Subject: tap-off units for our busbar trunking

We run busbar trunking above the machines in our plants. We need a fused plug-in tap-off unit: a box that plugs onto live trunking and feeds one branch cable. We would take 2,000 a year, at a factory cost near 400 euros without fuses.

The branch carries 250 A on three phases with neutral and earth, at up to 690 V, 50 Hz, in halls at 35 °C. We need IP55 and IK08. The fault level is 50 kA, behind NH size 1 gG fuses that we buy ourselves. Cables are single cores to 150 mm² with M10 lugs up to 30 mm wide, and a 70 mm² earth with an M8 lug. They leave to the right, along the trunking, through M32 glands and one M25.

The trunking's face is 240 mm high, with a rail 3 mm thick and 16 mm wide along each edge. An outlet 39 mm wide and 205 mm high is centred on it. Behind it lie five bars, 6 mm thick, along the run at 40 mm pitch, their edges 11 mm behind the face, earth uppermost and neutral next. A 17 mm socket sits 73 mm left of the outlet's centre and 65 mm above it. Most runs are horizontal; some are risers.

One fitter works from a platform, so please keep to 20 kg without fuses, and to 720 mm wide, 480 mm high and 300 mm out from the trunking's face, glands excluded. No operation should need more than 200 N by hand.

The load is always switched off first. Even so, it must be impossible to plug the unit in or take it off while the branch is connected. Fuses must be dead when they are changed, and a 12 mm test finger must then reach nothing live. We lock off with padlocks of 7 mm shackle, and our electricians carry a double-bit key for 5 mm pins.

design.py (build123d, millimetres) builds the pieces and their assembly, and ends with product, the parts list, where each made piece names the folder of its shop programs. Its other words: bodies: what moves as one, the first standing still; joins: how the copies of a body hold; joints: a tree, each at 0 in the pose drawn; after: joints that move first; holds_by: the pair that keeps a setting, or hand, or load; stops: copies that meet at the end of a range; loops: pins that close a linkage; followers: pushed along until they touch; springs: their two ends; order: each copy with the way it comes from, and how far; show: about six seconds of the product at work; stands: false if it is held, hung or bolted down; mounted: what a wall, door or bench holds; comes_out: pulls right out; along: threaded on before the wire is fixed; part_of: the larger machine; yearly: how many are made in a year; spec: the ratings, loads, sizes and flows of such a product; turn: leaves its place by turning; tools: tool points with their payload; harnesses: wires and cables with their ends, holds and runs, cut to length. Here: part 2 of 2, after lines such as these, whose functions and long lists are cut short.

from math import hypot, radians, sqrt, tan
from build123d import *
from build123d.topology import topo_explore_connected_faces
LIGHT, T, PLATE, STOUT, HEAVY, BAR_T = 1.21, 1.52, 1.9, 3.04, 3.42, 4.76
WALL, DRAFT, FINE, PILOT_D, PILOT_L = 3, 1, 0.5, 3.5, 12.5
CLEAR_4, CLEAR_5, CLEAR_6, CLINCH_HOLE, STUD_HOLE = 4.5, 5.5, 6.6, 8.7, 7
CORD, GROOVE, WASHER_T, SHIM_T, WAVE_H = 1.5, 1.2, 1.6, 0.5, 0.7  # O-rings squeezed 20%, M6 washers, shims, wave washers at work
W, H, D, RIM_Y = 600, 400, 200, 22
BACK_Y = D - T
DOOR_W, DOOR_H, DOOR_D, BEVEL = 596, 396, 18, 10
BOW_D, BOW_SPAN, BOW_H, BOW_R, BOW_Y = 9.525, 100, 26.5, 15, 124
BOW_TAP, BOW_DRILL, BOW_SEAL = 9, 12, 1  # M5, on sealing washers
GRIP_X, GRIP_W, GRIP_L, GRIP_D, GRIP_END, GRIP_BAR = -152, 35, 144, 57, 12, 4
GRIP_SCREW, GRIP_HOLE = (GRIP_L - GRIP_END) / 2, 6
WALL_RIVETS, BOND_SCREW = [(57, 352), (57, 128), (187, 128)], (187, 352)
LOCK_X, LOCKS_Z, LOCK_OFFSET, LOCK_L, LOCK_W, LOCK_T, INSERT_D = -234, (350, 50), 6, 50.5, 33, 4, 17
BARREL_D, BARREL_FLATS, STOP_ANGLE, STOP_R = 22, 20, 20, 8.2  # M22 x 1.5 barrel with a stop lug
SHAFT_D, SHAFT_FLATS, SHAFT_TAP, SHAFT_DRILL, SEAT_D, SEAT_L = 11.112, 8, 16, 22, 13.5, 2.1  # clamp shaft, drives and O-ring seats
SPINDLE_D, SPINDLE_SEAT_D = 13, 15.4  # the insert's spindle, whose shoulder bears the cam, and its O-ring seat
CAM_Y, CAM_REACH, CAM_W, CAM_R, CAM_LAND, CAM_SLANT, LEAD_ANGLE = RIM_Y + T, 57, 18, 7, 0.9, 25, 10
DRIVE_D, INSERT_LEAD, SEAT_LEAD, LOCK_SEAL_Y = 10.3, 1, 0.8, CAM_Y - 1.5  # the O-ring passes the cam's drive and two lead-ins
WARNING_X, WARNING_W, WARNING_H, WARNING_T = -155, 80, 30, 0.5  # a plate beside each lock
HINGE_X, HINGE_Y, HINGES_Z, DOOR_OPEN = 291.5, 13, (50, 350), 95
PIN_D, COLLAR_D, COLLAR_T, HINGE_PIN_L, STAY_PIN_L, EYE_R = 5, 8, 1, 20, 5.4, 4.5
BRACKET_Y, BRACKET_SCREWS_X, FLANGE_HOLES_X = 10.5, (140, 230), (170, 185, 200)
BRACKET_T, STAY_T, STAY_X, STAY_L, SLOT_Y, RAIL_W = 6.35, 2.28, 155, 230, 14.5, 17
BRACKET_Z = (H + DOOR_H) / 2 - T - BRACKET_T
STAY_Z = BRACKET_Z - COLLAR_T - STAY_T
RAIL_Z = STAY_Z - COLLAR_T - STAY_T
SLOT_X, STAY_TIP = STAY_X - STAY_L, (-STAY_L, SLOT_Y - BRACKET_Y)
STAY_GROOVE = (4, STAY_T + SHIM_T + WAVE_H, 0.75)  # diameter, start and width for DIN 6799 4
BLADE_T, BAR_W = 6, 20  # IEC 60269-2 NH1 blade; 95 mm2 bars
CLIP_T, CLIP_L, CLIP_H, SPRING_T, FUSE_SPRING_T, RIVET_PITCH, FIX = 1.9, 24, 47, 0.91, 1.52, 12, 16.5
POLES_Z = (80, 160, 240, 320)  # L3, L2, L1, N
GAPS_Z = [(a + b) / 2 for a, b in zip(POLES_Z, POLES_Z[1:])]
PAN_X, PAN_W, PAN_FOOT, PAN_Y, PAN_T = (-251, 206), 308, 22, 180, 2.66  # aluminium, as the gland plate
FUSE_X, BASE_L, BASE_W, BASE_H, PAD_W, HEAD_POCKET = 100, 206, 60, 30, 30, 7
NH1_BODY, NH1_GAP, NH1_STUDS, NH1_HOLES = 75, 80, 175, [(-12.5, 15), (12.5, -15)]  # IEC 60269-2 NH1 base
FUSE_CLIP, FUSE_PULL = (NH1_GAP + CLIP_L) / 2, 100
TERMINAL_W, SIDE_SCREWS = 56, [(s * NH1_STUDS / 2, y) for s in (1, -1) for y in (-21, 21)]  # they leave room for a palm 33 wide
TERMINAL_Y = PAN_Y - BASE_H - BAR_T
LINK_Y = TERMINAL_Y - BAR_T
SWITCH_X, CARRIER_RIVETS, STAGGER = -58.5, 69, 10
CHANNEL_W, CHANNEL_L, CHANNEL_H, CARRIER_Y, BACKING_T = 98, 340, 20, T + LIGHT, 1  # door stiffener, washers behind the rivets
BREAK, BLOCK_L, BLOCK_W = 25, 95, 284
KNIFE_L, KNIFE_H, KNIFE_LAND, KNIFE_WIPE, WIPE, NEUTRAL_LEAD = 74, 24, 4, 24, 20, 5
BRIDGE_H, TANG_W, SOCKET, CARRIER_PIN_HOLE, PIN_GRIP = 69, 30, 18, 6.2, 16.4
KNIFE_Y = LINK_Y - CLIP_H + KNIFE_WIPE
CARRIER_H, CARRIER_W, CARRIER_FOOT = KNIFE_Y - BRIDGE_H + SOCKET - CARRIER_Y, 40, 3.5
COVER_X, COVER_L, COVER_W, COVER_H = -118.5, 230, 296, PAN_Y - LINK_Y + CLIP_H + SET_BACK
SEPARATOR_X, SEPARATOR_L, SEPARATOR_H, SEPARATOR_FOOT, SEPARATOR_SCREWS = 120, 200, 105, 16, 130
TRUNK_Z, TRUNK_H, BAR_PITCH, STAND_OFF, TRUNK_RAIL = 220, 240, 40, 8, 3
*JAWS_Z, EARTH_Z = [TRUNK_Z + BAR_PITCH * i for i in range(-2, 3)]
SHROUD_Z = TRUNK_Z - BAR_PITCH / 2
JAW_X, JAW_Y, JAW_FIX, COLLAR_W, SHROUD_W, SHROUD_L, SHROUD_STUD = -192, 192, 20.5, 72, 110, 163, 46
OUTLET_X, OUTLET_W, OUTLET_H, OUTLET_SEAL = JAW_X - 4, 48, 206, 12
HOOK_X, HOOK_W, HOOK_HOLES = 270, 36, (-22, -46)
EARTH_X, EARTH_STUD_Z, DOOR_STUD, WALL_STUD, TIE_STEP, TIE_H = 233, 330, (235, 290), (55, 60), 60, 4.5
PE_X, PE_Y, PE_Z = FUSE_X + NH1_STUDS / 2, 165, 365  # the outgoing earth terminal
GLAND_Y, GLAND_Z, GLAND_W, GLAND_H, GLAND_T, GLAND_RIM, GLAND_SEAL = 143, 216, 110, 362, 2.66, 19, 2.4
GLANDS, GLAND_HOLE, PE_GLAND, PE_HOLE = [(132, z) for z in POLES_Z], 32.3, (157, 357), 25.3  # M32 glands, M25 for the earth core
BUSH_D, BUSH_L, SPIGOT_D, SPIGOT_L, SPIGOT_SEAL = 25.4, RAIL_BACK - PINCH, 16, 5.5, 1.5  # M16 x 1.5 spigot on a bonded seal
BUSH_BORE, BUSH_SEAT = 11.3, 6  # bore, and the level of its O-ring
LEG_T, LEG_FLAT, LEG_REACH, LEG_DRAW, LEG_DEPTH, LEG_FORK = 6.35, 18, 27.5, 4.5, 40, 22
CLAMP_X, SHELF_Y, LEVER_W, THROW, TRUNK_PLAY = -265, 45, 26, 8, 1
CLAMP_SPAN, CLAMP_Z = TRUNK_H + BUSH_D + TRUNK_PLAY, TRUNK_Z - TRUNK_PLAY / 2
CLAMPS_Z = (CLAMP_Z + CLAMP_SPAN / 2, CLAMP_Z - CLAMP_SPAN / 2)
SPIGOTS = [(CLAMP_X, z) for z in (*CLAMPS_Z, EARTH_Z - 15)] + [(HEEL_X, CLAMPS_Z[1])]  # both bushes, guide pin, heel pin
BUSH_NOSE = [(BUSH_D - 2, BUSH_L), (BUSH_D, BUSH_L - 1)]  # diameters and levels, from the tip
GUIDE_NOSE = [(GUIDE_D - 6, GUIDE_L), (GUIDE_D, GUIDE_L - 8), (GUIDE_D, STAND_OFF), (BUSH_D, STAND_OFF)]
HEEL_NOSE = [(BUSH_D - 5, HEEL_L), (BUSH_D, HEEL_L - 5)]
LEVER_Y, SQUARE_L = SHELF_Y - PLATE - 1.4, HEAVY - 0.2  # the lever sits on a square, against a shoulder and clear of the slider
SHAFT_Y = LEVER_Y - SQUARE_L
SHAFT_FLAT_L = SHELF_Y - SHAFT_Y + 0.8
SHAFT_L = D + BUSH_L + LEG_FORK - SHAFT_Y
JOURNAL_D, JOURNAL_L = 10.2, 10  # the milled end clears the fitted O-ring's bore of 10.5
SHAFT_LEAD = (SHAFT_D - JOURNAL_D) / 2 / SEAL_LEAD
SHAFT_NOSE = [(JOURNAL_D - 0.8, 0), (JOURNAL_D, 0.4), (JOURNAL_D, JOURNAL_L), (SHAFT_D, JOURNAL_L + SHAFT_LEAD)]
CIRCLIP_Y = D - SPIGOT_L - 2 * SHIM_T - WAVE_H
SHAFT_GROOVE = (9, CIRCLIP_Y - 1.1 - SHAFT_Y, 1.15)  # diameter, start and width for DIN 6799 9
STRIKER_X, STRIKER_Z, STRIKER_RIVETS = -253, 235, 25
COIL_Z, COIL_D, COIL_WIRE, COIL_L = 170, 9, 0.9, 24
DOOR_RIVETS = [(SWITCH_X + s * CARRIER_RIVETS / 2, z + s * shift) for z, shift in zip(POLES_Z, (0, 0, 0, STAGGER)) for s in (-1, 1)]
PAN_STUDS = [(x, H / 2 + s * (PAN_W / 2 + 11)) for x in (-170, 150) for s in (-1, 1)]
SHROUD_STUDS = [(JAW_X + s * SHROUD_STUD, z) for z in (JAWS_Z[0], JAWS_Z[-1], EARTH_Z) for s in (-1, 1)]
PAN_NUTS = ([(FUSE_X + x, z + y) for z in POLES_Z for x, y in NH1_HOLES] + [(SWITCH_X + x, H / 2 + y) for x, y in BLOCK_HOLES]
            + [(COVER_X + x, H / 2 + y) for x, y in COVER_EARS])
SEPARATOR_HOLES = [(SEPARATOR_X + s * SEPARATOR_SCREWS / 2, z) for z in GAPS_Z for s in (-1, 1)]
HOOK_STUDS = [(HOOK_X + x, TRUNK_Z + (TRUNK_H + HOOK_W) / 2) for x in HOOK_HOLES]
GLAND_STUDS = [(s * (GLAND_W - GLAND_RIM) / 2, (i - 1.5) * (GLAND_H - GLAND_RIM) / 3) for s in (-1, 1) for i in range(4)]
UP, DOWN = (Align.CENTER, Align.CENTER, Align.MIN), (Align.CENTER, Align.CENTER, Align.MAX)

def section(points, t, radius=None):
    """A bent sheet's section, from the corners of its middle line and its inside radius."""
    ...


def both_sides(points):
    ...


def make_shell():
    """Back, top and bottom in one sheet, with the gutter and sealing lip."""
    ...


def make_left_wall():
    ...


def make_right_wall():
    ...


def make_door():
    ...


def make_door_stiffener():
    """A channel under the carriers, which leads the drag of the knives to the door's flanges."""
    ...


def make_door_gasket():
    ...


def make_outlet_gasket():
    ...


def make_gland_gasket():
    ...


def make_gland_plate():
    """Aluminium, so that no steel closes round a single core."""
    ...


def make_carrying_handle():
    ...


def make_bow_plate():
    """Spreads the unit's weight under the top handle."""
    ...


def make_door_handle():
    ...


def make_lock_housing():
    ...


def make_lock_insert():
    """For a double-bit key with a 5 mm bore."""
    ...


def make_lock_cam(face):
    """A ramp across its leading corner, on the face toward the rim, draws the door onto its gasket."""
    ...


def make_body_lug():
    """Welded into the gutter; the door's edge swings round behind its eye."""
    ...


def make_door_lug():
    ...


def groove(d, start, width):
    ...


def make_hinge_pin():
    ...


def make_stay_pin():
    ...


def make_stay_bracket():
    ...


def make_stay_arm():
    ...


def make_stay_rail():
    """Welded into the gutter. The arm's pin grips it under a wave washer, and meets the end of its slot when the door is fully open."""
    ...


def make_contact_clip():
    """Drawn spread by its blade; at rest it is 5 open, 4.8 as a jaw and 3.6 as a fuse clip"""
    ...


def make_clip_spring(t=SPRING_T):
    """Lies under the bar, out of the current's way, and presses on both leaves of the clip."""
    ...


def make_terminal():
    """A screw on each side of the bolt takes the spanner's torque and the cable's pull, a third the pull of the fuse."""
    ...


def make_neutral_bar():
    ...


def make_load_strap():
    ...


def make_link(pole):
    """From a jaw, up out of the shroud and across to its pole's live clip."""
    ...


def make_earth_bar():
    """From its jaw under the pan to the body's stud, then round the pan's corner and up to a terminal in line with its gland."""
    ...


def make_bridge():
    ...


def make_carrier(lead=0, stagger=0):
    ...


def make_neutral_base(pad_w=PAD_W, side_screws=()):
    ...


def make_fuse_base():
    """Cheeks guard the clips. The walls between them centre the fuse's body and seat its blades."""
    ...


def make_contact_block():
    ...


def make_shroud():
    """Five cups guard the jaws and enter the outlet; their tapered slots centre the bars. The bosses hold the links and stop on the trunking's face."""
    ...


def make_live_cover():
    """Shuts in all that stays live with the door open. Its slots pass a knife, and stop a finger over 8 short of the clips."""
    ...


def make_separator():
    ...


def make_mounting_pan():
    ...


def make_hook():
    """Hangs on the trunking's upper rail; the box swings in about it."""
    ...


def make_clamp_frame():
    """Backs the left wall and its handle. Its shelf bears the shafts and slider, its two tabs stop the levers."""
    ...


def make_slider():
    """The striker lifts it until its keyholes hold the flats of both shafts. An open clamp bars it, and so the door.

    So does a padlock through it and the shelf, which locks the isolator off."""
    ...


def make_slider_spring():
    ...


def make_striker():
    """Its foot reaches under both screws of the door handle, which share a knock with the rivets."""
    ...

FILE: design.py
def make_clamp_shaft():
    """It goes through its O-ring journal first: a cone opens the ring, and another leads it out of the circlip's groove."""
    _, start, width = SHAFT_GROOVE
    outline = [(0, 0), *SHAFT_NOSE, (SHAFT_D, start), (JOURNAL_D, start + width), (SHAFT_D, start + width + SHAFT_LEAD), (SHAFT_D, SHAFT_L), (0, SHAFT_L)]
    with BuildPart() as p:
        with BuildSketch(Plane.XZ):
            Polygon(*[(d / 2, z) for d, z in outline], align=None)
        revolve()
        with GridLocations(0, SHAFT_FLATS + SHAFT_D, 1, 2):
            Box(SHAFT_D, SHAFT_D, SHAFT_FLAT_L, align=UP, mode=Mode.SUBTRACT)
        with GridLocations(SHAFT_FLATS + SHAFT_D, 0, 2, 1):
            Box(SHAFT_D, SHAFT_D, SQUARE_L, align=UP, mode=Mode.SUBTRACT)
        add(groove(*SHAFT_GROOVE), mode=Mode.SUBTRACT)
        Hole(6 / 2, SHAFT_TAP)
        Hole(5 / 2, SHAFT_DRILL)
    return p.part


def spigoted(nose):
    """A turned piece that is nutted into the back wall, whose outer face is z = 0."""
    outline = [(0, nose[0][1]), *nose, (BUSH_D, SPIGOT_SEAL), (SPIGOT_D, SPIGOT_SEAL), (SPIGOT_D, 0.8 - SPIGOT_L), (SPIGOT_D - 1.6, -SPIGOT_L), (0, -SPIGOT_L)]
    with BuildPart() as p:
        with BuildSketch(Plane.XZ):
            Polygon(*[(d / 2, z) for d, z in outline], align=None)
        revolve()
    return p.part


def make_guide_pin():
    """Finds its socket before the cups meet the outlet, and bears the weight on a riser. Turned round, it lands on the trunking's face."""
    return spigoted(GUIDE_NOSE)


def make_heel_pin():
    """Passes under the lower rail as the box swings home, so that the hook cannot lift off."""
    return spigoted(HEEL_NOSE)


def make_clamp_bush():
    """The two bushes straddle the trunking; the upper one carries the weight of the plug end."""
    with BuildPart() as p:
        add(spigoted(BUSH_NOSE))
        Hole(BUSH_BORE / 2)
        with Locations((0, 0, BUSH_SEAT)):
            Cylinder(SEAT_D / 2, SEAT_L, align=UP, mode=Mode.SUBTRACT)
    return p.part


def make_clamp_leg():
    """A vane forked over the shaft's end. The slope of its front edge draws the box home as it turns behind the rail.

    Shut too early, its back edge lands on the rail while the live jaws are still outside the trunking."""
    tail = 1 - BUSH_D / 2
    with BuildPart() as p:
        with BuildSketch() as s:
            Polygon((tail, 0), (LEG_FLAT, 0), (LEG_REACH, LEG_DRAW), (LEG_REACH, LEG_DEPTH), (0, LEG_DEPTH), (tail, LEG_FORK + 5), align=None)
            fillet(s.vertices(), 1.5)
            Rectangle(SHAFT_D + 0.1, 2 * LEG_FORK, mode=Mode.SUBTRACT)
        extrude(amount=LEG_T / 2, both=True)
    return p.part


def make_clamp_lever():
    with BuildPart() as p:
        with BuildSketch(Plane.XZ):
            add(section([(-27, HEAVY / 2), (61, HEAVY / 2), (61, 20)], HEAVY))
        extrude(amount=LEVER_W / 2, both=True)
        fillet(p.edges().group_by(Axis.Z)[-1].filter_by(Axis.X) + p.edges().group_by(Axis.X)[0].filter_by(Axis.Z), 3)
        with BuildSketch():
            Rectangle(SHAFT_FLATS + 0.15, SHAFT_FLATS + 0.15)
        extrude(amount=HEAVY, mode=Mode.SUBTRACT)
    return p.part


# ---- Bought parts
def ring(bore, d, t):
    with BuildPart() as p:
        Cylinder(d / 2, t, align=UP)
        Hole(bore / 2)
    return p.part


def make_screw(d, length, head_d, head_h, key=None, crown=0.5):
    """Round head, with a hexagon socket for the key or else a cross recess."""
    with BuildPart() as p:
        Cylinder(head_d / 2, head_h, align=UP)
        fillet(p.edges().sort_by(Axis.Z)[-1], crown * head_h)
        Cylinder(d / 2, length, align=DOWN)
        with BuildSketch(Plane.XY.offset(head_h)):
            if key:
                RegularPolygon(key / 2, 6, major_radius=False)
            else:
                Rectangle(d, d / 5)
                Rectangle(d / 5, d)
        extrude(amount=-0.6 * head_h, mode=Mode.SUBTRACT)
    return p.part


def make_hexagon(d, flats, height, flange=0, shank=0):
    """A nut, a flange nut or, with a shank, a bolt."""
    with BuildPart() as p:
        with BuildSketch():
            RegularPolygon(flats / 2, 6, major_radius=False)
        extrude(amount=height)
        if flange:
            Cylinder(flange / 2, 1.2, align=UP)
        if shank:
            Cylinder(d / 2, shank, align=DOWN)
        else:
            Hole(d / 2)
    return p.part


def make_round(*steps, bore=0):
    """A stepped round part, from its diameters and the levels that each lies between."""
    with BuildPart() as p:
        for d, low, high in steps:
            with Locations((0, 0, low)):
                Cylinder(d / 2, high - low, align=UP)
        if bore:
            Hole(bore / 2)
    return p.part


def make_rivet(grip):
    with BuildPart() as p:
        add(make_round((7, 0, 2.4), (4, -grip, 0), (7, -grip - 2.4, -grip)))
        fillet(p.edges().group_by(Axis.Z)[0] + p.edges().group_by(Axis.Z)[-1], 2.3)
    return p.part


def make_blind_rivet(d, grip, tail=4):
    with BuildPart() as p:
        add(make_round((2 * d, 0, 1.6), (d, -grip, 0), (1.45 * d, -grip - tail, -grip)))
        fillet(p.edges().group_by(Axis.Z)[0] + p.edges().group_by(Axis.Z)[-1], 1.2)
        Cylinder(d / 4, 2, align=UP, mode=Mode.SUBTRACT)
    return p.part


def make_o_ring(bore):
    return Torus((bore + CORD) / 2, CORD / 2)


def make_plug(hole):
    return make_round((hole + 5.7, 0, 2.5), (hole, -GLAND_T, 0), (hole + 1.4, -GLAND_T - 3, -GLAND_T))


def make_tie_mount():
    with BuildPart() as p:
        Box(19, 19, 1.5, align=UP)
        Box(6, 9, TIE_H, align=UP)
        with Locations((0, 0, 1.5)):
            Box(6, 5.5, 1.8, align=UP, mode=Mode.SUBTRACT)
    return p.part


def make_warning_plate():
    with BuildPart() as p:
        with BuildSketch():
            RectangleRounded(WARNING_W, WARNING_H, 3)
        extrude(amount=WARNING_T)
    return p.part


def make_fuse():
    """IEC 60269-2 NH1, with the lower edge of its blades on z = 0."""
    with BuildPart() as p:
        with Locations((0, 0, -12)):
            Box(NH1_BODY, 46, 50, align=UP)
        fillet(p.edges().filter_by(Axis.X), 4)
        Box(135, BLADE_T, 20, align=UP)
        with BuildSketch(Plane.YZ.offset(31), Plane.YZ.offset(-33.5)):  # grip lugs
            Polygon(*both_sides([(3, 37), (3, 40), (10, 40), (10, 50)]), align=None)
        extrude(amount=2.5)
    return p.part


# ---- Places
def front(x, y, z, turn=0):
    return Location((x, y, z), (90, 0, turn))


def rear(x, y, z, turn=0):
    return Location((x, y, z), (-90, 0, turn))


def right(x, y, z):
    return Location(Plane((x, y, z), x_dir=(0, 1, 0), z_dir=(1, 0, 0)))


def left(x, y, z):
    return Location((x, y, z), (0, -90, 0))


def gutters(x, y, z, t):
    """A flat piece at the top, and its like at the bottom."""
    return Location((x, y, z)), Location((x, y, H - z - t))


def inward(x, y, z):
    return Location((x, y, z), (180, 0, 0)), Location((x, y, H - z))


FUSE_CONTACTS = [front(FUSE_X + s * FUSE_CLIP, TERMINAL_Y, z) for z in POLES_Z[:3] for s in (-1, 1)]
CONTACTS = ([front(SWITCH_X + s * BREAK, LINK_Y, z) for s in (1, -1) for z in POLES_Z]
            + [rear(JAW_X, JAW_Y, z) for z in JAWS_Z] + [rear(JAW_X, BACK_Y, EARTH_Z)])
BAR_SCREWS = ([front(FUSE_X + s * (FUSE_CLIP + FIX), TERMINAL_Y, z) for z in POLES_Z for s in (-1, 1)]
              + [front(SWITCH_X + s * (BREAK + FIX), LINK_Y, z) for s in (1, -1) for z in POLES_Z]
              + [front(JAW_X - JAW_FIX, JAW_Y - BAR_T, z) for z in JAWS_Z]
              + [front(FUSE_X + x, TERMINAL_Y, z + y) for z in POLES_Z[:3] for x, y in SIDE_SCREWS])
BOLTS = [(FUSE_X + s * NH1_STUDS / 2, z) for s in (-1, 1) for z in POLES_Z]
KNIVES = [(KNIFE_Y + lead, z) for lead, z in zip((0, 0, 0, NEUTRAL_LEAD), POLES_Z)]
STAY_PINS = inward(STAY_X, BRACKET_Y, STAY_Z + STAY_T) + inward(SLOT_X, SLOT_Y, RAIL_Z + STAY_T)
SHAFT_ENDS = [front(CLAMP_X, LEVER_Y - HEAVY, z) for z in CLAMPS_Z] + [rear(LOCK_X, CAM_Y + HEAVY, z) for z in LOCKS_Z]
EARTH_SEATS = [front(EARTH_X, BACK_Y - BAR_T, EARTH_STUD_Z), front(PE_X, PE_Y, PE_Z)]
STACK, FUSE_STACK = CLIP_T + BAR_T + SPRING_T, CLIP_T + BAR_T + FUSE_SPRING_T
GLAND_X = W / 2 + WASHER_T

if __name__ == "__main__":
    body_lug, door_lug, hinge_pin, bow = make_body_lug(), make_door_lug(), make_hinge_pin(), make_carrying_handle()
    housing, insert = make_lock_housing(), make_lock_insert()
    clip, spring, terminal, strap, bridge = make_contact_clip(), make_clip_spring(), make_terminal(), make_load_strap(), make_bridge()
    carrier, base, separator, fuse = make_carrier(), make_fuse_base(), make_separator(), make_fuse()
    shaft, bush, leg, lever = make_clamp_shaft(), make_clamp_bush(), make_clamp_leg(), make_clamp_lever()
    m5, m6, tapping, grip_screw = make_screw(5, 12, 9.5, 3.7), make_screw(6, 12, 12, 4.6), make_screw(4.2, 16, 8, 3.5), make_screw(5.5, 19, 10.5, 4.6)
    bracket, arm, rail, stay_pin = make_stay_bracket(), make_stay_arm(), make_stay_rail(), make_stay_pin()
    button, low_screw, shaft_screw = make_screw(5, 8, 9.5, 2.75, key=3, crown=0.9), make_screw(5, 8, 9, 1.5, key=3), make_screw(6, 16, 12, 4.6)
    fuse_spring, fuse_rivet, striker_rivet = make_clip_spring(FUSE_SPRING_T), make_rivet(FUSE_STACK), make_blind_rivet(4, T + STOUT)
    rivet, door_rivet, small_rivet = make_rivet(STACK), make_blind_rivet(4.8, CARRIER_Y + CARRIER_FOOT + BACKING_T, 6), make_blind_rivet(4, T + PLATE)
    bolt, m10_nut, flange_nut, lock_nut = make_hexagon(10, 16, 6.4, shank=25), make_hexagon(10, 16, 8.4), make_hexagon(6, 10, 6, 14.2), make_hexagon(22, 27, 3)
    stud, back_stud, clinch = make_round((7.5, 0, 1), (6, 1, 16)), make_round((6, 0, 16)), make_round((CLINCH_HOLE, -0.9, 0), (11, 0, 4), bore=6)
    plug, buffer = make_plug(GLAND_HOLE), make_round((20, -STAND_OFF, 0))
    bridge_rivet, short_stud = make_round((11, 0, 1.8), (6, -PIN_GRIP, 0), (9, -PIN_GRIP - 1.3, -PIN_GRIP)), make_round((6, 0, 12))
    o_ring, washer, circlip = make_o_ring(11), ring(10.5, 23, 2.5), ring(9, 18.5, 1.1)
    assembly = Compound(children=[
        Location((0, 0, 0)) * make_shell(),  # Shell-1
        Location((-W / 2, 0, 0)) * make_left_wall(),  # Left wall-1
        Location((W / 2, 0, 0)) * make_right_wall(),  # Right wall-1
        *[Location((HINGE_X, HINGE_Y, z - COLLAR_T - HEAVY)) * body_lug for z in HINGES_Z],  # Body lug
        *[Location((HINGE_X, HINGE_Y, z)) * hinge_pin for z in HINGES_Z],  # Hinge pin
        *[place * rail for place in gutters(SLOT_X, SLOT_Y, RAIL_Z, STAY_T)],  # Stay rail
        *[place * arm for place in gutters(STAY_X, BRACKET_Y, STAY_Z, STAY_T)],  # Stay arm
        *[place * bracket for place in gutters(STAY_X, BRACKET_Y, BRACKET_Z, BRACKET_T)],  # Stay bracket
        *[place * stay_pin for place in STAY_PINS],  # Stay pin
        *[place * Pos(Z=STAY_T) * ring(5.1, 10, SHIM_T) for place in STAY_PINS],  # Stay shim
        *[place * Pos(Z=STAY_T + SHIM_T) * ring(5.3, 10, 0.5) for place in STAY_PINS],  # Stay wave washer
        *[place * Pos(Z=STAY_GROOVE[1]) * ring(4, 9, 0.7) for place in STAY_PINS],  # Stay circlip
        *[front(x, D, z) * back_stud for x, z in PAN_STUDS + SHROUD_STUDS],  # Back stud
        left(W / 2 - T, *WALL_STUD) * stud,  # Weld stud-1
        rear(DOOR_STUD[0], T, DOOR_STUD[1]) * stud,  # Weld stud-2
        *[front(x, BACK_Y - t, z) * flange_nut for (x, z), t in zip(PAN_STUDS + SHROUD_STUDS, [PAN_T] * 4 + [WALL] * 4 + [BAR_T] * 2)],  # Flange nut
        left(W / 2 - T - 2, *WALL_STUD) * flange_nut,  # Flange nut-11
        rear(DOOR_STUD[0], T + 2, DOOR_STUD[1]) * flange_nut,  # Flange nut-12
        rear(DOOR_STUD[0], T, DOOR_STUD[1] - TIE_STEP) * make_tie_mount(),  # Tie mount-1
        left(W / 2 - T, WALL_STUD[0], WALL_STUD[1] + TIE_STEP) * Rot(Z=90) * make_tie_mount(),  # Tie mount-2
        front(EARTH_X, BACK_Y, EARTH_STUD_Z) * make_round((9, 0, 1), (8, 1, 25)),  # Earth stud-1
        front(PE_X, PE_Y + BAR_T, PE_Z) * make_round((8, 0, 25)),  # Earth terminal stud-1
        *[place * ring(8.4, 18, 2) for place in EARTH_SEATS],  # Earth washer
        *[place * Pos(Z=2) * make_hexagon(8, 13, 6.8) for place in EARTH_SEATS],  # Earth nut
        Location((0, BOW_Y, H + BOW_SEAL)) * bow,  # Carrying handle-1
        left(-W / 2 - BOW_SEAL, BOW_Y, H / 2) * bow,  # Carrying handle-2
        *[place * Pos(s * BOW_SPAN / 2) * ring(5.3, 10, BOW_SEAL) for place in (Pos(0, BOW_Y, H), left(-W / 2, BOW_Y, H / 2)) for s in (-1, 1)],  # Bow seal
        Location((0, BOW_Y, H - T - STOUT)) * make_bow_plate(),  # Bow plate-1
        *[Location((s * BOW_SPAN / 2, BOW_Y, H - T - STOUT), (180, 0, 0)) * m5 for s in (-1, 1)],  # Bow screw
        *[right(T + PLATE - W / 2, BOW_Y, (H + s * BOW_SPAN) / 2) * m5 for s in (-1, 1)],  # Bow screw
        right(W / 2, GLAND_Y, GLAND_Z) * make_gland_gasket(),  # Gland gasket-1
        right(GLAND_X, GLAND_Y, GLAND_Z) * make_gland_plate(),  # Gland plate-1
        *[right(GLAND_X + GLAND_T, y, z) * plug for y, z in GLANDS],  # Blanking plug
        right(GLAND_X + GLAND_T, *PE_GLAND) * make_plug(PE_HOLE),  # Small blanking plug-1
        *[right(W / 2, GLAND_Y + y, GLAND_Z + z) * ring(6.4, 12, WASHER_T) for y, z in GLAND_STUDS],  # Gasket stop
        *[right(W / 2 - T, GLAND_Y + y, GLAND_Z + z) * back_stud for y, z in GLAND_STUDS],  # Gland stud
        *[right(GLAND_X + GLAND_T, GLAND_Y + y, GLAND_Z + z) * flange_nut for y, z in GLAND_STUDS],  # Gland nut
        Location((HOOK_X, D, TRUNK_Z + TRUNK_H / 2)) * make_hook(),  # Hook-1
        *[rear(x, BACK_Y, z) * short_stud for x, z in HOOK_STUDS],  # Hook stud
        *[rear(x, D + HEAVY, z) * flange_nut for x, z in HOOK_STUDS],  # Hook nut
        *[front(HOOK_X, D, TRUNK_Z + s * (TRUNK_H / 2 - 30)) * buffer for s in (-1, 1)],  # Buffer
        rear(OUTLET_X, D, TRUNK_Z) * make_outlet_gasket(),  # Outlet gasket-1
        Location((CLAMP_X, 0, CLAMP_Z)) * make_clamp_frame(),  # Clamp frame-1
        *[left(-W / 2, y, z) * small_rivet for y, z in WALL_RIVETS],  # Wall rivet
        left(-W / 2, *BOND_SCREW) * ring(5.2, 9, 1),  # Bonding washer-1
        left(-W / 2 - 1, *BOND_SCREW) * make_screw(5, 12, 8.5, 5, key=4, crown=0.1),  # Bonding screw-1
        right(T + PLATE - W / 2, *BOND_SCREW) * make_hexagon(5, 8, 5, 11.8),  # Bonding nut-1
        *[rear(CLAMP_X, D, z) * bush for z in CLAMPS_Z],  # Clamp bush
        rear(SPIGOTS[2][0], D, SPIGOTS[2][1]) * make_guide_pin(),  # Guide pin-1
        rear(SPIGOTS[3][0], D, SPIGOTS[3][1]) * make_heel_pin(),  # Heel pin-1
        *[rear(x, D, z) * ring(16.7, 24, SPIGOT_SEAL) for x, z in SPIGOTS],  # Bush seal
        *[front(x, BACK_Y, z) * make_hexagon(SPIGOT_D, 19, 2.8) for x, z in SPIGOTS],  # Bush nut
        *[rear(CLAMP_X, D + BUSH_SEAT + SEAT_L / 2, z) * o_ring for z in CLAMPS_Z],  # Shaft seal
        *[rear(CLAMP_X, SHAFT_Y, z, 90) * shaft for z in CLAMPS_Z],  # Clamp shaft
        *[Location((CLAMP_X, D + BUSH_L, z), (0, a, 0)) * leg for z, a in zip(CLAMPS_Z, (90, -90))],  # Clamp leg
        *[place * ring(6.1, 11.8, WASHER_T) for place in SHAFT_ENDS],  # Lock washer
        *[front(CLAMP_X, y, z) * ring(12, 18, SHIM_T) for y in (D - SPIGOT_L, CIRCLIP_Y + SHIM_T) for z in CLAMPS_Z],  # Shaft shim
        *[rear(CLAMP_X, CIRCLIP_Y + SHIM_T, z) * ring(11.5, 18, WAVE_H) for z in CLAMPS_Z],  # Shaft wave washer
        *[front(CLAMP_X, CIRCLIP_Y, z) * circlip for z in CLAMPS_Z],  # Shaft circlip
        *[front(CLAMP_X, LEVER_Y, z, a) * lever for z, a in zip(CLAMPS_Z, (-90, 90))],  # Clamp lever
        *[place * Pos(Z=WASHER_T) * shaft_screw for place in SHAFT_ENDS[:2]],  # Lever screw
        front(CLAMP_X, SHELF_Y, CLAMP_Z) * make_slider(),  # Slider-1
        Location((CLAMP_X, SHELF_Y, COIL_Z)) * make_slider_spring(),  # Slider spring-1
        front(JAW_X, BACK_Y, SHROUD_Z) * make_shroud(),  # Shroud-1
        front(JAW_X, BACK_Y - BAR_T, EARTH_Z) * make_earth_bar(),  # Earth bar-1
        front(0, PAN_Y, H / 2) * make_mounting_pan(),  # Mounting pan-1
        *[rear(x, PAN_Y + PAN_T, z) * clinch for x, z in PAN_NUTS],  # Pan nut
        *[front(x, PAN_Y - WALL, z) * m6 for x, z in PAN_NUTS],  # Pan screw
        *[front(FUSE_X, PAN_Y, z) * base for z in POLES_Z[:3]],  # Fuse base
        front(FUSE_X, PAN_Y, POLES_Z[3]) * make_neutral_base(),  # Neutral base-1
        front(SWITCH_X, PAN_Y, H / 2) * make_contact_block(),  # Contact block-1
        *[front(SEPARATOR_X, PAN_Y, z) * separator for z in GAPS_Z],  # Separator
        *[rear(x, PAN_Y + PAN_T, z) * tapping for x, z in SEPARATOR_HOLES],  # Separator screw
        *[front(FUSE_X, TERMINAL_Y, z, a) * terminal for z in POLES_Z[:3] for a in (180, 0)],  # Terminal
        front(FUSE_X, TERMINAL_Y, POLES_Z[3]) * make_neutral_bar(),  # Neutral bar-1
        *[front(SWITCH_X + BREAK, LINK_Y, z) * strap for z in POLES_Z],  # Load strap
        front(JAW_X, JAW_Y - BAR_T, JAWS_Z[0]) * make_link(0),  # Link L3-1
        front(JAW_X, JAW_Y - BAR_T, JAWS_Z[1]) * make_link(1),  # Link L2-1
        front(JAW_X, JAW_Y - BAR_T, JAWS_Z[2]) * make_link(2),  # Link L1-1
        front(JAW_X, JAW_Y - BAR_T, JAWS_Z[3]) * make_link(3),  # Link N-1
        *[place * clip for place in FUSE_CONTACTS],  # Fuse clip
        *[place * fuse_spring for place in FUSE_CONTACTS],  # Fuse spring
        *[place * Pos(s * RIVET_PITCH / 2, 0, CLIP_T) * fuse_rivet for place in FUSE_CONTACTS for s in (-1, 1)],  # Fuse rivet
        *[place * clip for place in CONTACTS],  # Contact clip
        *[place * spring for place in CONTACTS[:8]],  # Clip spring
        *[place * spring for place in CONTACTS[8:]],  # Jaw spring
        *[place * Pos(s * RIVET_PITCH / 2, 0, CLIP_T) * rivet for place in CONTACTS for s in (-1, 1)],  # Clip rivet
        *[place * tapping for place in BAR_SCREWS],  # Bar screw
        *[rear(x, TERMINAL_Y + BAR_T, z, 30) * bolt for x, z in BOLTS],  # Terminal bolt
        *[front(x, LINK_Y if x < FUSE_X else TERMINAL_Y, z) * washer for x, z in BOLTS],  # Terminal washer
        *[front(x, (LINK_Y if x < FUSE_X else TERMINAL_Y) - 2.5, z) * m10_nut for x, z in BOLTS],  # Terminal nut
        *[front(FUSE_X, TERMINAL_Y - CLIP_H + WIPE, z) * fuse for z in POLES_Z[:3]],  # Fuse
        front(COVER_X, PAN_Y, H / 2) * make_live_cover(),  # Live cover-1
        Location((0, 0, H / 2)) * make_door(),  # Door-1
        *[Location((HINGE_X, HINGE_Y, z)) * door_lug for z in HINGES_Z],  # Door lug
        Location((SWITCH_X, T, H / 2)) * make_door_stiffener(),  # Door stiffener-1
        rear(0, T, H / 2) * make_door_gasket(),  # Door gasket-1
        *[Location((x, BRACKET_Y, (H + DOOR_H) / 2)) * button for x in BRACKET_SCREWS_X],  # Top screw
        *[Location((x, BRACKET_Y, (H - DOOR_H) / 2), (180, 0, 0)) * low_screw for x in BRACKET_SCREWS_X],  # Bottom screw
        front(GRIP_X, 0, H / 2) * make_door_handle(),  # Door handle-1
        *[front(GRIP_X, -GROOVE / 2, H / 2 + s * GRIP_SCREW) * make_o_ring(6) for s in (-1, 1)],  # Handle seal
        *[rear(GRIP_X, T + STOUT, H / 2 + s * GRIP_SCREW) * grip_screw for s in (-1, 1)],  # Handle screw
        *[rear(SWITCH_X, CARRIER_Y, z) * carrier for z in POLES_Z[:3]],  # Phase carrier
        rear(SWITCH_X, CARRIER_Y, POLES_Z[3]) * make_carrier(NEUTRAL_LEAD, STAGGER),  # Neutral carrier-1
        *[Location((SWITCH_X, y, z), (180, 0, 0)) * bridge for y, z in KNIVES],  # Bridge
        *[Location((SWITCH_X, y - BRIDGE_H + SOCKET / 2, z + PIN_GRIP / 2)) * bridge_rivet for y, z in KNIVES],  # Bridge rivet
        *[front(x, 0, z) * door_rivet for x, z in DOOR_RIVETS],  # Door rivet
        *[rear(x, CARRIER_Y + CARRIER_FOOT, z) * ring(5.3, 15, BACKING_T) for x, z in DOOR_RIVETS],  # Backing washer
        Location((STRIKER_X, T, STRIKER_Z)) * make_striker(),  # Striker-1
        *[front(STRIKER_X, 0, STRIKER_Z + s * STRIKER_RIVETS / 2) * striker_rivet for s in (-1, 1)],  # Striker rivet
        *[front(LOCK_X, 0, z) * housing for z in LOCKS_Z],  # Lock housing
        *[front(WARNING_X, 0, z) * make_warning_plate() for z in LOCKS_Z],  # Warning plate
        *[front(LOCK_X, -GROOVE / 2, z) * make_o_ring(BARREL_D + 3) for z in LOCKS_Z],  # Housing seal
        *[rear(LOCK_X, T, z) * lock_nut for z in LOCKS_Z],  # Lock nut
        *[front(LOCK_X, 0, z) * insert for z in LOCKS_Z],  # Lock insert

        *[front(LOCK_X, LOCK_SEAL_Y, z) * make_o_ring(SPINDLE_D) for z in LOCKS_Z],  # Lock seal
        front(LOCK_X, CAM_Y + HEAVY, LOCKS_Z[0], 90) * make_lock_cam(1),  # Lock cam-1
        rear(LOCK_X, CAM_Y, LOCKS_Z[1], 90) * make_lock_cam(-1),  # Lower lock cam-1
        *[place * Pos(Z=WASHER_T) * shaft_screw for place in SHAFT_ENDS[2:]],  # Cam screw
    ])


def copies(name, last, first=1):
    return [f"{name}-{i}" for i in range(first, last + 1)]


def made(material, finish, *names):
    return {name: {"folder": name.lower().replace(" ", "_"), "material": material, "finish": finish} for name in names}


def bought(part, *names, **more):
    return {name: {"bought": part, **more} for name in names}


def thread(male, d, pitch, start, end):
    return [{"male": male, "d": d, "pitch": pitch, "from": [0, 0, start], "to": [0, 0, end]}]


def put(names, way, travel=40):
    return {"put": [names] if isinstance(names, str) else names, "from": way, "travel": travel}


def riveted(bar, *contacts, clip="Contact clip", rivet="Clip rivet"):
    """A bar with its clips, each given by its number, its spring, the way it faces and the side that the spring slides on from.

    The rivets go in through the clip's open side, rest on a horn there and are set on the spring."""
    steps = [{"put": [bar]}]
    for n, spring, way, side in contacts:
        steps += [put(f"{clip}-{n}", way), put(spring, side, 90),
                  {"put": copies(rivet, 2 * n, 2 * n - 1), "path": [[14 * v for v in way], [40 * v for v in side]]}]
    return {"group": bar[:-2] + bar[-1], "steps": steps}


FRONT, REAR, LEFT, RIGHT, ABOVE, BELOW = [0, -1, 0], [0, 1, 0], [-1, 0, 0], [1, 0, 0], [0, 0, 1], [0, 0, -1]
WHITE, ZINC, BLACK, GREY = "#e2e5e2 paint", "zinc steel", "black plastic", "grey plastic"
STEEL = {"material": "mild steel S235", "finish": ZINC}
LINKS = ["Link L3-1", "Link L2-1", "Link L1-1", "Link N-1"]
CARRIERS = copies("Phase carrier", 3) + ["Neutral carrier-1"]
CAMS = ["Lock cam-1", "Lower lock cam-1"]
HINGE = {"at": [HINGE_X, HINGE_Y, HINGES_Z[0]], "axis": ABOVE}

product = {
    "name": "Fused busway tap-off unit, 250 A",
    "yearly": 2000,
    "pieces": {
        **made("steel DC01", WHITE, "Shell", "Left wall", "Right wall", "Door", "Door stiffener"),
        **made("aluminium 5052-H32", WHITE, "Gland plate"),
        **made("structural steel S355", WHITE, "Body lug", "Door lug"),
        **made("structural steel S355", ZINC, "Stay pin", "Striker", "Clamp shaft", "Clamp leg"),
        **made("mild steel S235", "black paint", "Carrying handle"),
        **made("mild steel S235", ZINC, "Stay arm", "Stay bracket", "Bow plate", "Lock cam", "Lower lock cam", "Hook", "Clamp lever", "Slider"),
        **made("free-cutting steel 11SMnPb30", ZINC, "Guide pin", "Heel pin"),
        **made("brass C360", "brass", "Clamp bush"),
        **made("galvanised steel DX51D", ZINC, "Clamp frame"),
        **made("aluminium 5052-H32", "aluminium", "Mounting pan"),
        **made("stainless spring steel 301", "stainless steel", "Clip spring", "Jaw spring", "Fuse spring"),
        **made("stainless steel 304", "stainless steel", "Slider spring", "Hinge pin", "Stay rail"),
        **made("copper CuCr1Zr", "silver", "Contact clip", "Fuse clip"),
        **made("copper ETP", "silver", "Bridge"),
        **made("copper ETP", "tin", "Terminal", "Load strap", "Neutral bar", "Earth bar", *[name[:-2] for name in LINKS]),
        **made("PA6-GF30", BLACK, "Door handle", "Lock housing"),
        **made("PA6-GF30 V0", GREY, "Fuse base", "Neutral base", "Contact block", "Phase carrier", "Neutral carrier"),
        **made("PA6-GF30 V0", BLACK, "Shroud", "Separator"),
        **made("PC V0", "clear", "Live cover"),
        **made("zinc", "black paint", "Lock insert"),
        **made("foam", "dark grey rubber", "Door gasket", "Outlet gasket", "Gland gasket"),
        **bought("ISO7045 M6x12", "Pan screw"),
        **bought("ISO7045 M6x16", "Cam screw", "Lever screw"),
        **bought("spring lock washer M6, DIN 127 B, 6.1 x 11.8 x 1.6", "Lock washer", material="spring steel", finish=ZINC, grams=0.9),
        **bought("ISO7045 M5x12", "Bow screw"),
        **bought("NYLON M5", "Bow seal", finish=BLACK),
        **bought("ISO7380 M5x8", "Top screw", finish=ZINC),
        **bought("extra-low head socket screw M5 x 8, head 9 x 1.5", "Bottom screw", grams=1.7, threads=thread(True, 5, 0.8, 0, -8), **STEEL),
        **bought("ISO4762 M5x12", "Bonding screw", finish=ZINC),
        **bought("flat sealing ring DIN 7603 5 x 9 x 1, aluminium", "Bonding washer", material="aluminium 1050-H14", finish="aluminium", grams=0.1),
        **bought("serrated flange nut M5, class 8, zinc plated, DIN 6923", "Bonding nut", grams=1.8, threads=thread(False, 5, 0.8, 0, 5), **STEEL),
        **bought("ISO7089 M6", "Gasket stop"),
        **bought("ISO4017 M10x25", "Terminal bolt"),
        **bought("ISO4032 M10", "Terminal nut"),
        **bought("conical washer M10, DIN 6796, 10.5 x 23 x 2.5", "Terminal washer", material="spring steel", finish=ZINC, grams=6.5),
        **bought("TAPPING 4.2x16", "Bar screw", "Separator screw"),
        **bought("TAPPING 5.5x19", "Handle screw"),
        **bought("STUD M6x16", "Back stud", "Gland stud"),
        **bought("STUD M6x12", "Hook stud"),
        **bought("STUD M8x25", "Earth terminal stud"),
        **bought("CLINCH M6", "Pan nut"),
        **bought(f"RIVET 4x{STACK:.2f}", "Clip rivet"),
        **bought(f"RIVET 4x{FUSE_STACK:.2f}", "Fuse rivet"),
        **bought("semi-tubular rivet 6 x 20, oval head, steel, grips 16.4", "Bridge rivet", set=True, grams=4.7, **STEEL),
        **bought("DIN6799 4", "Stay circlip"),
        **bought("DIN6799 9", "Shaft circlip"),
        # Drawn flat; it is 1.1 high when free, and presses the shim in its gap of 0.7
        **bought("DIN137 M5", "Stay wave washer", finish="stainless steel"),
        **bought("shim ring 5 x 10 x 0.5, stainless, DIN 988", "Stay shim", material="stainless steel 304", finish="stainless steel", grams=0.2),
        **bought("shim ring 12 x 18 x 0.5, steel, DIN 988", "Shaft shim", grams=0.6, **STEEL),
        # Drawn as the room that it takes at work
        **bought("wave spring washer 11.5 x 18 x 0.3, 80 N at 0.7, 1.2 free", "Shaft wave washer", material="spring steel", finish=ZINC, grams=0.4),
        **bought("large washer ISO7093 M5, 15 x 1, zinc steel", "Backing washer", grams=1.2, **STEEL),
        **bought("ORING 13x1.5", "Lock seal"),
        **bought("ORING 11x1.5", "Shaft seal"),
        **bought("ORING 6x1.5", "Handle seal"),
        **bought("bonded seal M16, 16.7 x 24 x 1.5, nitrile", "Bush seal", grams=2.2, **STEEL),
        **bought("ORING 25x1.5", "Housing seal"),
        **bought("self-adhesive cable tie mount 19 x 19", "Tie mount", material="PA6", finish="white plastic", grams=0.8),
        **bought("self-adhesive aluminium sign 80 x 30 x 0.5, black on yellow: Switch off the load before opening", "Warning plate",
                 material="aluminium 1050-H14", finish="#f2c200 paint", grams=3.2),
        **bought(f"FOOT 20x{STAND_OFF}", "Buffer"),
        **bought("closed-end steel blind rivet 4.8 x 16, grips 6.5 to 10.5", "Door rivet", set=True, grams=2.7, **STEEL),
        **bought("closed-end steel blind rivet 4 x 9.5", "Striker rivet", "Wall rivet", set=True, grams=1.3, **STEEL),
        **bought("weld stud M6 x 16, ISO 13918 PT, steel 4.8, copper plated", "Weld stud", material="mild steel S235",
                 finish="copper plated steel", grams=3, threads=thread(True, 6, 1, 2, 16)),
        **bought("weld stud M8 x 25, ISO 13918 PT, steel 4.8, copper plated", "Earth stud", material="mild steel S235",
                 finish="copper plated steel", grams=8, threads=thread(True, 8, 1.25, 2, 25)),
        **bought("serrated flange nut M6, class 8, zinc plated, DIN 6923", "Flange nut", "Gland nut", "Hook nut", grams=3.8,
                 threads=thread(False, 6, 1, 0, 6), **STEEL),
        **bought("ISO4032 M8", "Earth nut"),
        **bought("conical washer M8, DIN 6796, 8.4 x 18 x 2", "Earth washer", material="spring steel", finish=ZINC, grams=3.1),
        **bought("thin panel nut M22x1.5, hexagon 27, 3 thick, brass", "Lock nut", material="brass", finish="brass", grams=5,
                 threads=thread(False, BARREL_D, 1.5, 0, 3)),
        **bought("thin panel nut M16x1.5, hexagon 19, 2.8 thick, brass", "Bush nut", material="brass", finish="brass", grams=3,
                 threads=thread(False, SPIGOT_D, 1.5, 0, 2.8)),
        **bought("blind grommet for an M32 gland hole, IP55", "Blanking plug", material="rubber EPDM", finish="black rubber", grams=7),
        **bought("blind grommet for an M25 gland hole, IP55", "Small blanking plug", material="rubber EPDM", finish="black rubber", grams=4),
        # Sold separately; a sand-filled ceramic body with plated copper blades
        **bought("NH1 fuse link gG 250 A 690 V 23 W", "Fuse", material="ceramic", finish="white plastic", grams=420),
    },
    "bodies": {
        "box": [],
        "door": ["Door-1", "Door stiffener-1", "Door gasket-1", "Door handle-1", "Striker-1", "Weld stud-2", "Flange nut-12", "Tie mount-1", *CARRIERS,
                 *copies("Bridge", 4), *copies("Bridge rivet", 4), *copies("Door rivet", 8), *copies("Backing washer", 8),
                 *[c for n in ("Door lug", "Stay bracket", "Stay pin", "Stay circlip", "Top screw", "Bottom screw", "Handle screw", "Handle seal",
                               "Stay shim", "Stay wave washer", "Striker rivet", "Lock housing", "Housing seal", "Lock nut", "Lock seal",
                               "Warning plate") for c in copies(n, 2)]],
        **{f"stay {i}": [f"Stay arm-{i}"] + [f"Stay {n}-{i + 2}" for n in ("pin", "shim", "wave washer", "circlip")] for i in (1, 2)},
        "slider": ["Slider-1"],
        **{f"fuse {i}": [f"Fuse-{i}"] for i in (1, 2, 3)},
        **{f"lock {i}": [f"Lock insert-{i}", cam, f"Cam screw-{i}", f"Lock washer-{i + 2}"] for i, cam in enumerate(CAMS, 1)},
        **{f"clamp {i}": [f"{n}-{i}" for n in ("Clamp shaft", "Clamp leg", "Clamp lever", "Lever screw", "Shaft circlip", "Lock washer")]
           + [f"Shaft shim-{i + 2}"] for i in (1, 2)},
    },
    "joins": [
        # Seams are TIG welded tight, lugs and rails by fillets, pins from behind, studs by capacitor discharge,
        # and the stiffener is spot welded, all before coating.
        *[["Shell-1", c, "weld"] for c in ["Left wall-1", "Right wall-1", "Earth stud-1", *copies("Stay rail", 2)]],
        *[["Right wall-1", c, "weld"] for c in ["Weld stud-1", *copies("Body lug", 2)]],
        *[["Door-1", c, "weld"] for c in ["Weld stud-2", "Door stiffener-1", *copies("Door lug", 2)]],
        *[[f"Hinge pin-{i}", f"Body lug-{i}", "weld"] for i in (1, 2)],
        *[[pin, c, "weld"] for pin, c in zip(copies("Stay pin", 4), copies("Stay bracket", 2) + copies("Stay arm", 2))],
        *[[f"Clamp leg-{i}", f"Clamp shaft-{i}", "weld"] for i in (1, 2)],
        ["Earth terminal stud-1", "Earth bar-1", "press"],
        *[[c, "Mounting pan-1", "press"] for c in copies("Pan nut", 16)],
        *[[c, "Right wall-1", "press"] for c in copies("Gland stud", 8)],
        *[[c, "Shell-1", "press"] for c in copies("Hook stud", 2) + copies("Back stud", 10)],
        # Self-adhesive backs
        *[[c, "Shell-1", "glue"] for c in ["Outlet gasket-1", *copies("Buffer", 2)]],
        *[[c, "Door-1", "glue"] for c in ["Door gasket-1", "Tie mount-1", *copies("Warning plate", 2)]],
        ["Tie mount-2", "Right wall-1", "glue"],
        *[[c, "Gland plate-1", "snap"] for c in ["Small blanking plug-1", *copies("Blanking plug", 4)]],
    ],
    "joints": [
        # The eight isolator clips keep the unlocked door shut, and the friction of both stays keeps it open.
        {"name": "door", "type": "hinge", "on": "box", "moves": "door", **HINGE, "range": [0, DOOR_OPEN], "holds_by": ["Stay shim-3", "Stay rail-1"]},
        *[{"name": f"stay {i}", "type": "hinge", "on": "door", "moves": f"stay {i}", "at": [STAY_X, BRACKET_Y, z], "axis": ABOVE}
          for i, z in enumerate((STAY_Z, H - STAY_Z), 1)],
        {"name": "slider", "type": "slide", "on": "box", "moves": "slider", "at": [CLAMP_X, SHELF_Y, CLAMP_Z], "axis": BELOW, "range": [0, THROW]},
        *[{"name": f"lock {i}", "type": "hinge", "on": "door", "moves": f"lock {i}", "at": [LOCK_X, 0, z], "axis": axis, "range": [0, 90],
           "holds_by": [f"Lock seal-{i}", f"Lock insert-{i}"]} for i, z, axis in zip((1, 2), LOCKS_Z, (REAR, FRONT))],
        *[{"name": f"clamp {i}", "type": "hinge", "on": "box", "moves": f"clamp {i}", "at": [CLAMP_X, D, z], "axis": axis, "range": [0, 90],
           "after": {"door": DOOR_OPEN}, "holds_by": [f"Shaft wave washer-{i}", f"Shaft shim-{i + 2}"]}
          for i, z, axis in zip((1, 2), CLAMPS_Z, (FRONT, REAR))],
        # Both clips hold each fuse
        *[{"name": f"fuse {i}", "type": "slide", "on": "box", "moves": f"fuse {i}", "at": [FUSE_X, TERMINAL_Y - CLIP_H, z], "axis": FRONT,
           "range": [0, FUSE_PULL], "after": {"door": DOOR_OPEN}, "comes_out": True, "holds_by": [f"Fuse clip-{2 * i}", f"Fuse-{i}"]}
          for i, z in enumerate(POLES_Z[:3], 1)],
    ],
    "stops": [
        *[{"joint": "door", "at": DOOR_OPEN, "between": [f"Stay rail-{i}", f"Stay pin-{i + 2}"]} for i in (1, 2)],
        *[{"joint": f"fuse {i}", "at": 0, "between": [f"Fuse-{i}", f"Fuse base-{i}"]} for i in (1, 2, 3)],
        *[{"joint": f"lock {i}", "at": a, "between": [cam, f"Lock housing-{i}"]} for i, cam in enumerate(CAMS, 1) for a in (0, 90)],
        *[{"joint": f"clamp {i}", "at": a, "between": [f"Clamp lever-{i}", "Clamp frame-1"]} for i in (1, 2) for a in (0, 90)],
    ],
    "loops": [{"type": "slot", "between": ["box", f"stay {i}"], "at": [SLOT_X, SLOT_Y, z], "axis": ABOVE, "along": RIGHT}
              for i, z in enumerate((RAIL_Z + 1, H - RAIL_Z - 1), 1)],
    "followers": [{"joint": "slider", "between": ["Slider-1", "Striker-1"], "toward": 1}],
    "springs": [{"copy": "Slider spring-1", "from": ["slider", [CLAMP_X, SHELF_Y, COIL_Z]], "to": ["box", [CLAMP_X, SHELF_Y, COIL_Z + COIL_L]]}],
    "harnesses": [{
        "name": "Door earth",
        "ends": {"door": {"on": "Weld stud-2", "by": "ring M6", "at": [DOOR_STUD[0], T + 1, DOOR_STUD[1]], "out": BELOW, "row": REAR},
                 "box": {"on": "Weld stud-1", "by": "ring M6", "at": [W / 2 - T - 1, *WALL_STUD], "out": ABOVE, "row": LEFT}},
        "holds": {"door tie": {"tie": "Tie mount-1", "at": [DOOR_STUD[0], T + TIE_H + 3.2, DOOR_STUD[1] - TIE_STEP], "along": BELOW},
                  "box tie": {"tie": "Tie mount-2", "at": [W / 2 - T - TIE_H - 3.2, WALL_STUD[0], WALL_STUD[1] + TIE_STEP], "along": BELOW}},
        "runs": [["door", 51, "door tie", 170, "box tie", 51, "box"]],
        "wires": [["PE", "door.1", "box.1", "10 mm2 green-yellow flex"]],
    }],
    # Knives, isolator clips and jaws get a film of contact grease.
    # The earth lead goes under flange nuts 11 and 12 once the door hangs, and the fuses go in on site
    "order": [
        {"put": ["Shell-1"]},
        put(copies("Back stud", 10), REAR),
        put(["Earth stud-1", *copies("Hook stud", 2)], FRONT),
        put(copies("Stay rail", 2), FRONT),
        {"group": "hinge wall", "steps": [{"put": ["Right wall-1"]}, put(copies("Body lug", 2), RIGHT), put(copies("Hinge pin", 2), ABOVE),
                                          put(["Weld stud-1", *copies("Gland stud", 8)], LEFT)]},
        put("@hinge wall", RIGHT),
        put("Left wall-1", LEFT),
        put(copies("Bow seal", 2), ABOVE),
        put("Carrying handle-1", ABOVE),
        put("Bow plate-1", BELOW),
        put(copies("Bow screw", 2), BELOW),
        {"put": ["Clamp frame-1"], "path": [[40, 0, 0], [0, 0, -15], [0, -D, 0]]},
        put(["Bonding washer-1", *copies("Bow seal", 4, 3), *copies("Wall rivet", 3)], LEFT),
        put(["Carrying handle-2", "Bonding screw-1"], LEFT),
        {"put": ["Bonding nut-1", *copies("Bow screw", 4, 3)], "path": [[80, 0, 0], [0, -D, 0]]},
        put(["Hook-1", "Outlet gasket-1", *copies("Buffer", 2), *copies("Bush seal", 4)], REAR),
        put(["Guide pin-1", "Heel pin-1", *copies("Hook nut", 2), *copies("Clamp bush", 2)], REAR),
        *[{"put": rings, "path": [[0, -30, 0], [60, 0, 0], [0, -D, 0]]}
          for rings in (copies("Bush nut", 4), copies("Shaft shim", 2), copies("Shaft wave washer", 2), copies("Shaft shim", 4, 3))],
        put(copies("Shaft seal", 2), REAR),
        *[{"group": f"clamp {i}", "steps": [{"put": [f"Clamp shaft-{i}"]}, put(f"Clamp leg-{i}", REAR)]} for i in (1, 2)],
        put(["@clamp 1", "@clamp 2"], REAR, D),
        put(copies("Shaft circlip", 2), RIGHT),
        put("Slider-1", FRONT, 60),
        put("Slider spring-1", FRONT, 60),
        {"put": copies("Clamp lever", 2), "path": [[0, -10, 0], [20, 0, -10], [0, -60, 0]]},
        put(copies("Lock washer", 2), FRONT, 60),
        put(copies("Lever screw", 2), FRONT, 60),
        put("Shroud-1", FRONT, D + 60),
        riveted("Earth bar-1", (13, "Jaw spring-5", REAR, LEFT)),
        {"group": "earth", "steps": [{"put": ["@Earth bar1"]}, put("Earth terminal stud-1", REAR)]},
        put("@earth", FRONT, D + 50),
        put(copies("Earth washer", 2), FRONT, D),
        put(copies("Earth nut", 2) + copies("Flange nut", 10, 5), FRONT, D),
        *[riveted(f"Terminal-{i}", (i, f"Fuse spring-{i}", FRONT, RIGHT if i % 2 else LEFT), clip="Fuse clip", rivet="Fuse rivet") for i in range(1, 7)],
        *[riveted(f"Load strap-{i}", (i, f"Clip spring-{i}", FRONT, LEFT)) for i in range(1, 5)],
        *[riveted(link, (4 + i, f"Clip spring-{4 + i}", FRONT, RIGHT), (8 + i, f"Jaw spring-{i}", REAR, LEFT)) for i, link in enumerate(LINKS, 1)],
        {"group": "pan", "steps": [{"put": ["Mounting pan-1"]}, put(copies("Pan nut", 16), REAR),
                                   put(["Contact block-1", "Neutral base-1", *copies("Fuse base", 3)], FRONT),
                                   put(copies("Pan screw", 12) + copies("Separator", 3), FRONT, 60), put(copies("Separator screw", 6), REAR)]},
        {"put": ["@pan"], "path": [[0, -65, 0], [15, 0, 0], [0, -D, 0]]},
        put(copies("Flange nut", 4) + copies("Terminal bolt", 8), FRONT, D),
        put(["Neutral bar-1", *[f"@Terminal{i}" for i in range(1, 7)]], FRONT, D),
        put([f"@Load strap{i}" for i in range(1, 5)], FRONT, D),
        put([f"@{link[:-2]}1" for link in LINKS], FRONT, D + 50),
        put(copies("Bar screw", len(BAR_SCREWS)) + copies("Terminal washer", 8), FRONT, D),
        put(copies("Terminal nut", 8), FRONT, D),
        put("Live cover-1", FRONT, D),
        put(copies("Pan screw", 16, 13), FRONT, D),
        put(copies("Fuse", 3), FRONT, D),
        put("Gland gasket-1", RIGHT),
        put(copies("Gasket stop", 8), RIGHT),
        put("Gland plate-1", RIGHT),
        put(["Small blanking plug-1", *copies("Gland nut", 8), *copies("Blanking plug", 4)], RIGHT),
        *[step for i, outer, inner in ((1, ABOVE, BELOW), (2, BELOW, ABOVE)) for step in (
            {"group": f"arm {i}", "steps": [{"put": [f"Stay arm-{i}"]}, put(f"Stay pin-{i + 2}", inner)]},
            {"group": f"stay {i}", "steps": [{"put": [f"Stay bracket-{i}"]}, put(f"Stay pin-{i}", inner), put(f"@arm {i}", inner),
                                             put(f"Stay shim-{i}", inner), put(f"Stay wave washer-{i}", inner), put(f"Stay circlip-{i}", FRONT)]},
            put(f"Stay shim-{i + 2}", FRONT),
            put(f"Stay wave washer-{i + 2}", FRONT),
            put(f"@stay {i}", outer),
            put(f"Stay circlip-{i + 2}", FRONT))],
        *[{"group": f"pole {i}", "steps": [{"put": [carrier]}, put(f"Bridge-{i}", REAR), put(f"Bridge rivet-{i}", ABOVE)]} for i, carrier in enumerate(CARRIERS, 1)],
        {"group": "door", "steps": [
            {"put": ["Door-1"]},
            put(["Weld stud-2", "Door stiffener-1", *copies("Door lug", 2)], REAR),
            put(["Door gasket-1", "Tie mount-1", "Striker-1", "Flange nut-12"], REAR),
            put(copies("Handle seal", 2) + copies("Housing seal", 2), FRONT),
            put([f"@pole {i}" for i in range(1, 5)], REAR),
            put(copies("Backing washer", 8), REAR, 20),
            put(["Door handle-1", *copies("Door rivet", 8), *copies("Striker rivet", 2), *copies("Lock housing", 2)], FRONT),
            put(copies("Lock insert", 2) + copies("Warning plate", 2), FRONT),
            put(copies("Handle screw", 2) + copies("Lock nut", 2) + copies("Lock seal", 2), REAR),
            put(CAMS, REAR),
            put(copies("Lock washer", 4, 3), REAR),
            put(copies("Cam screw", 2), REAR)]},
        put(["Flange nut-11", "Tie mount-2"], LEFT),
        {"put": ["@door"], "turn": {**HINGE, "angle": 90}, "path": [[0, 0, HINGE_PIN_L + 2], [60, 0, 0]]},
        put(copies("Top screw", 2), ABOVE),
        put(copies("Bottom screw", 2), BELOW),
    ],
    "show": [
        {"move": {"door": DOOR_OPEN}, "seconds": 1.7},
        {"move": {"clamp 1": 90, "clamp 2": 90, "fuse 2": FUSE_PULL}, "seconds": 1},
        {"move": {"clamp 1": 0, "clamp 2": 0, "fuse 2": 0}, "seconds": 1},
        {"move": {"door": 0}, "seconds": 1.7},
        {"move": {"lock 1": 90, "lock 2": 90}, "seconds": 0.6},
    ],
    "stands": False,
    "mounted": copies("Clamp bush", 2),  # the trunking also holds the hook, guide pin, heel pin and both clamp legs
    "part_of": "busbar trunking",
    "spec": {
        "volts": 690, "amps": 250, "hz": 50, "ka": 50, "bil_kv": 8, "watts_lost": 115, "cooling": "AN", "ip": "IP55", "grams": 22700 + 3 * 420,
        "size": [647, None, 432],
        "mates": [*[[f"Fuse base-{i}", "NH1 base", [FUSE_X, TERMINAL_Y - CLIP_H + WIPE, z], RIGHT] for i, z in enumerate(POLES_Z[:3], 1)],
                  *[[f"Terminal bolt-{i}", "stud M10", [FUSE_X + NH1_STUDS / 2, TERMINAL_Y, z], FRONT] for i, z in enumerate(POLES_Z, 5)],
                  ["Earth terminal stud-1", "stud M8", [PE_X, PE_Y, PE_Z], FRONT],
                  ["Gland plate-1", "gland hole M25", [GLAND_X + GLAND_T, *PE_GLAND], RIGHT],
                  *[["Gland plate-1", "gland hole M32", [GLAND_X + GLAND_T, y, z], RIGHT] for y, z in GLANDS]],
        # It comes off live trunking, off load, with the door open and both clamps turned, held by both carrying handles
        "swap": {"pull": FRONT, "grip": "Carrying handle-2", "release": "clamp 1", "live": True, "tools": True},
    },
}
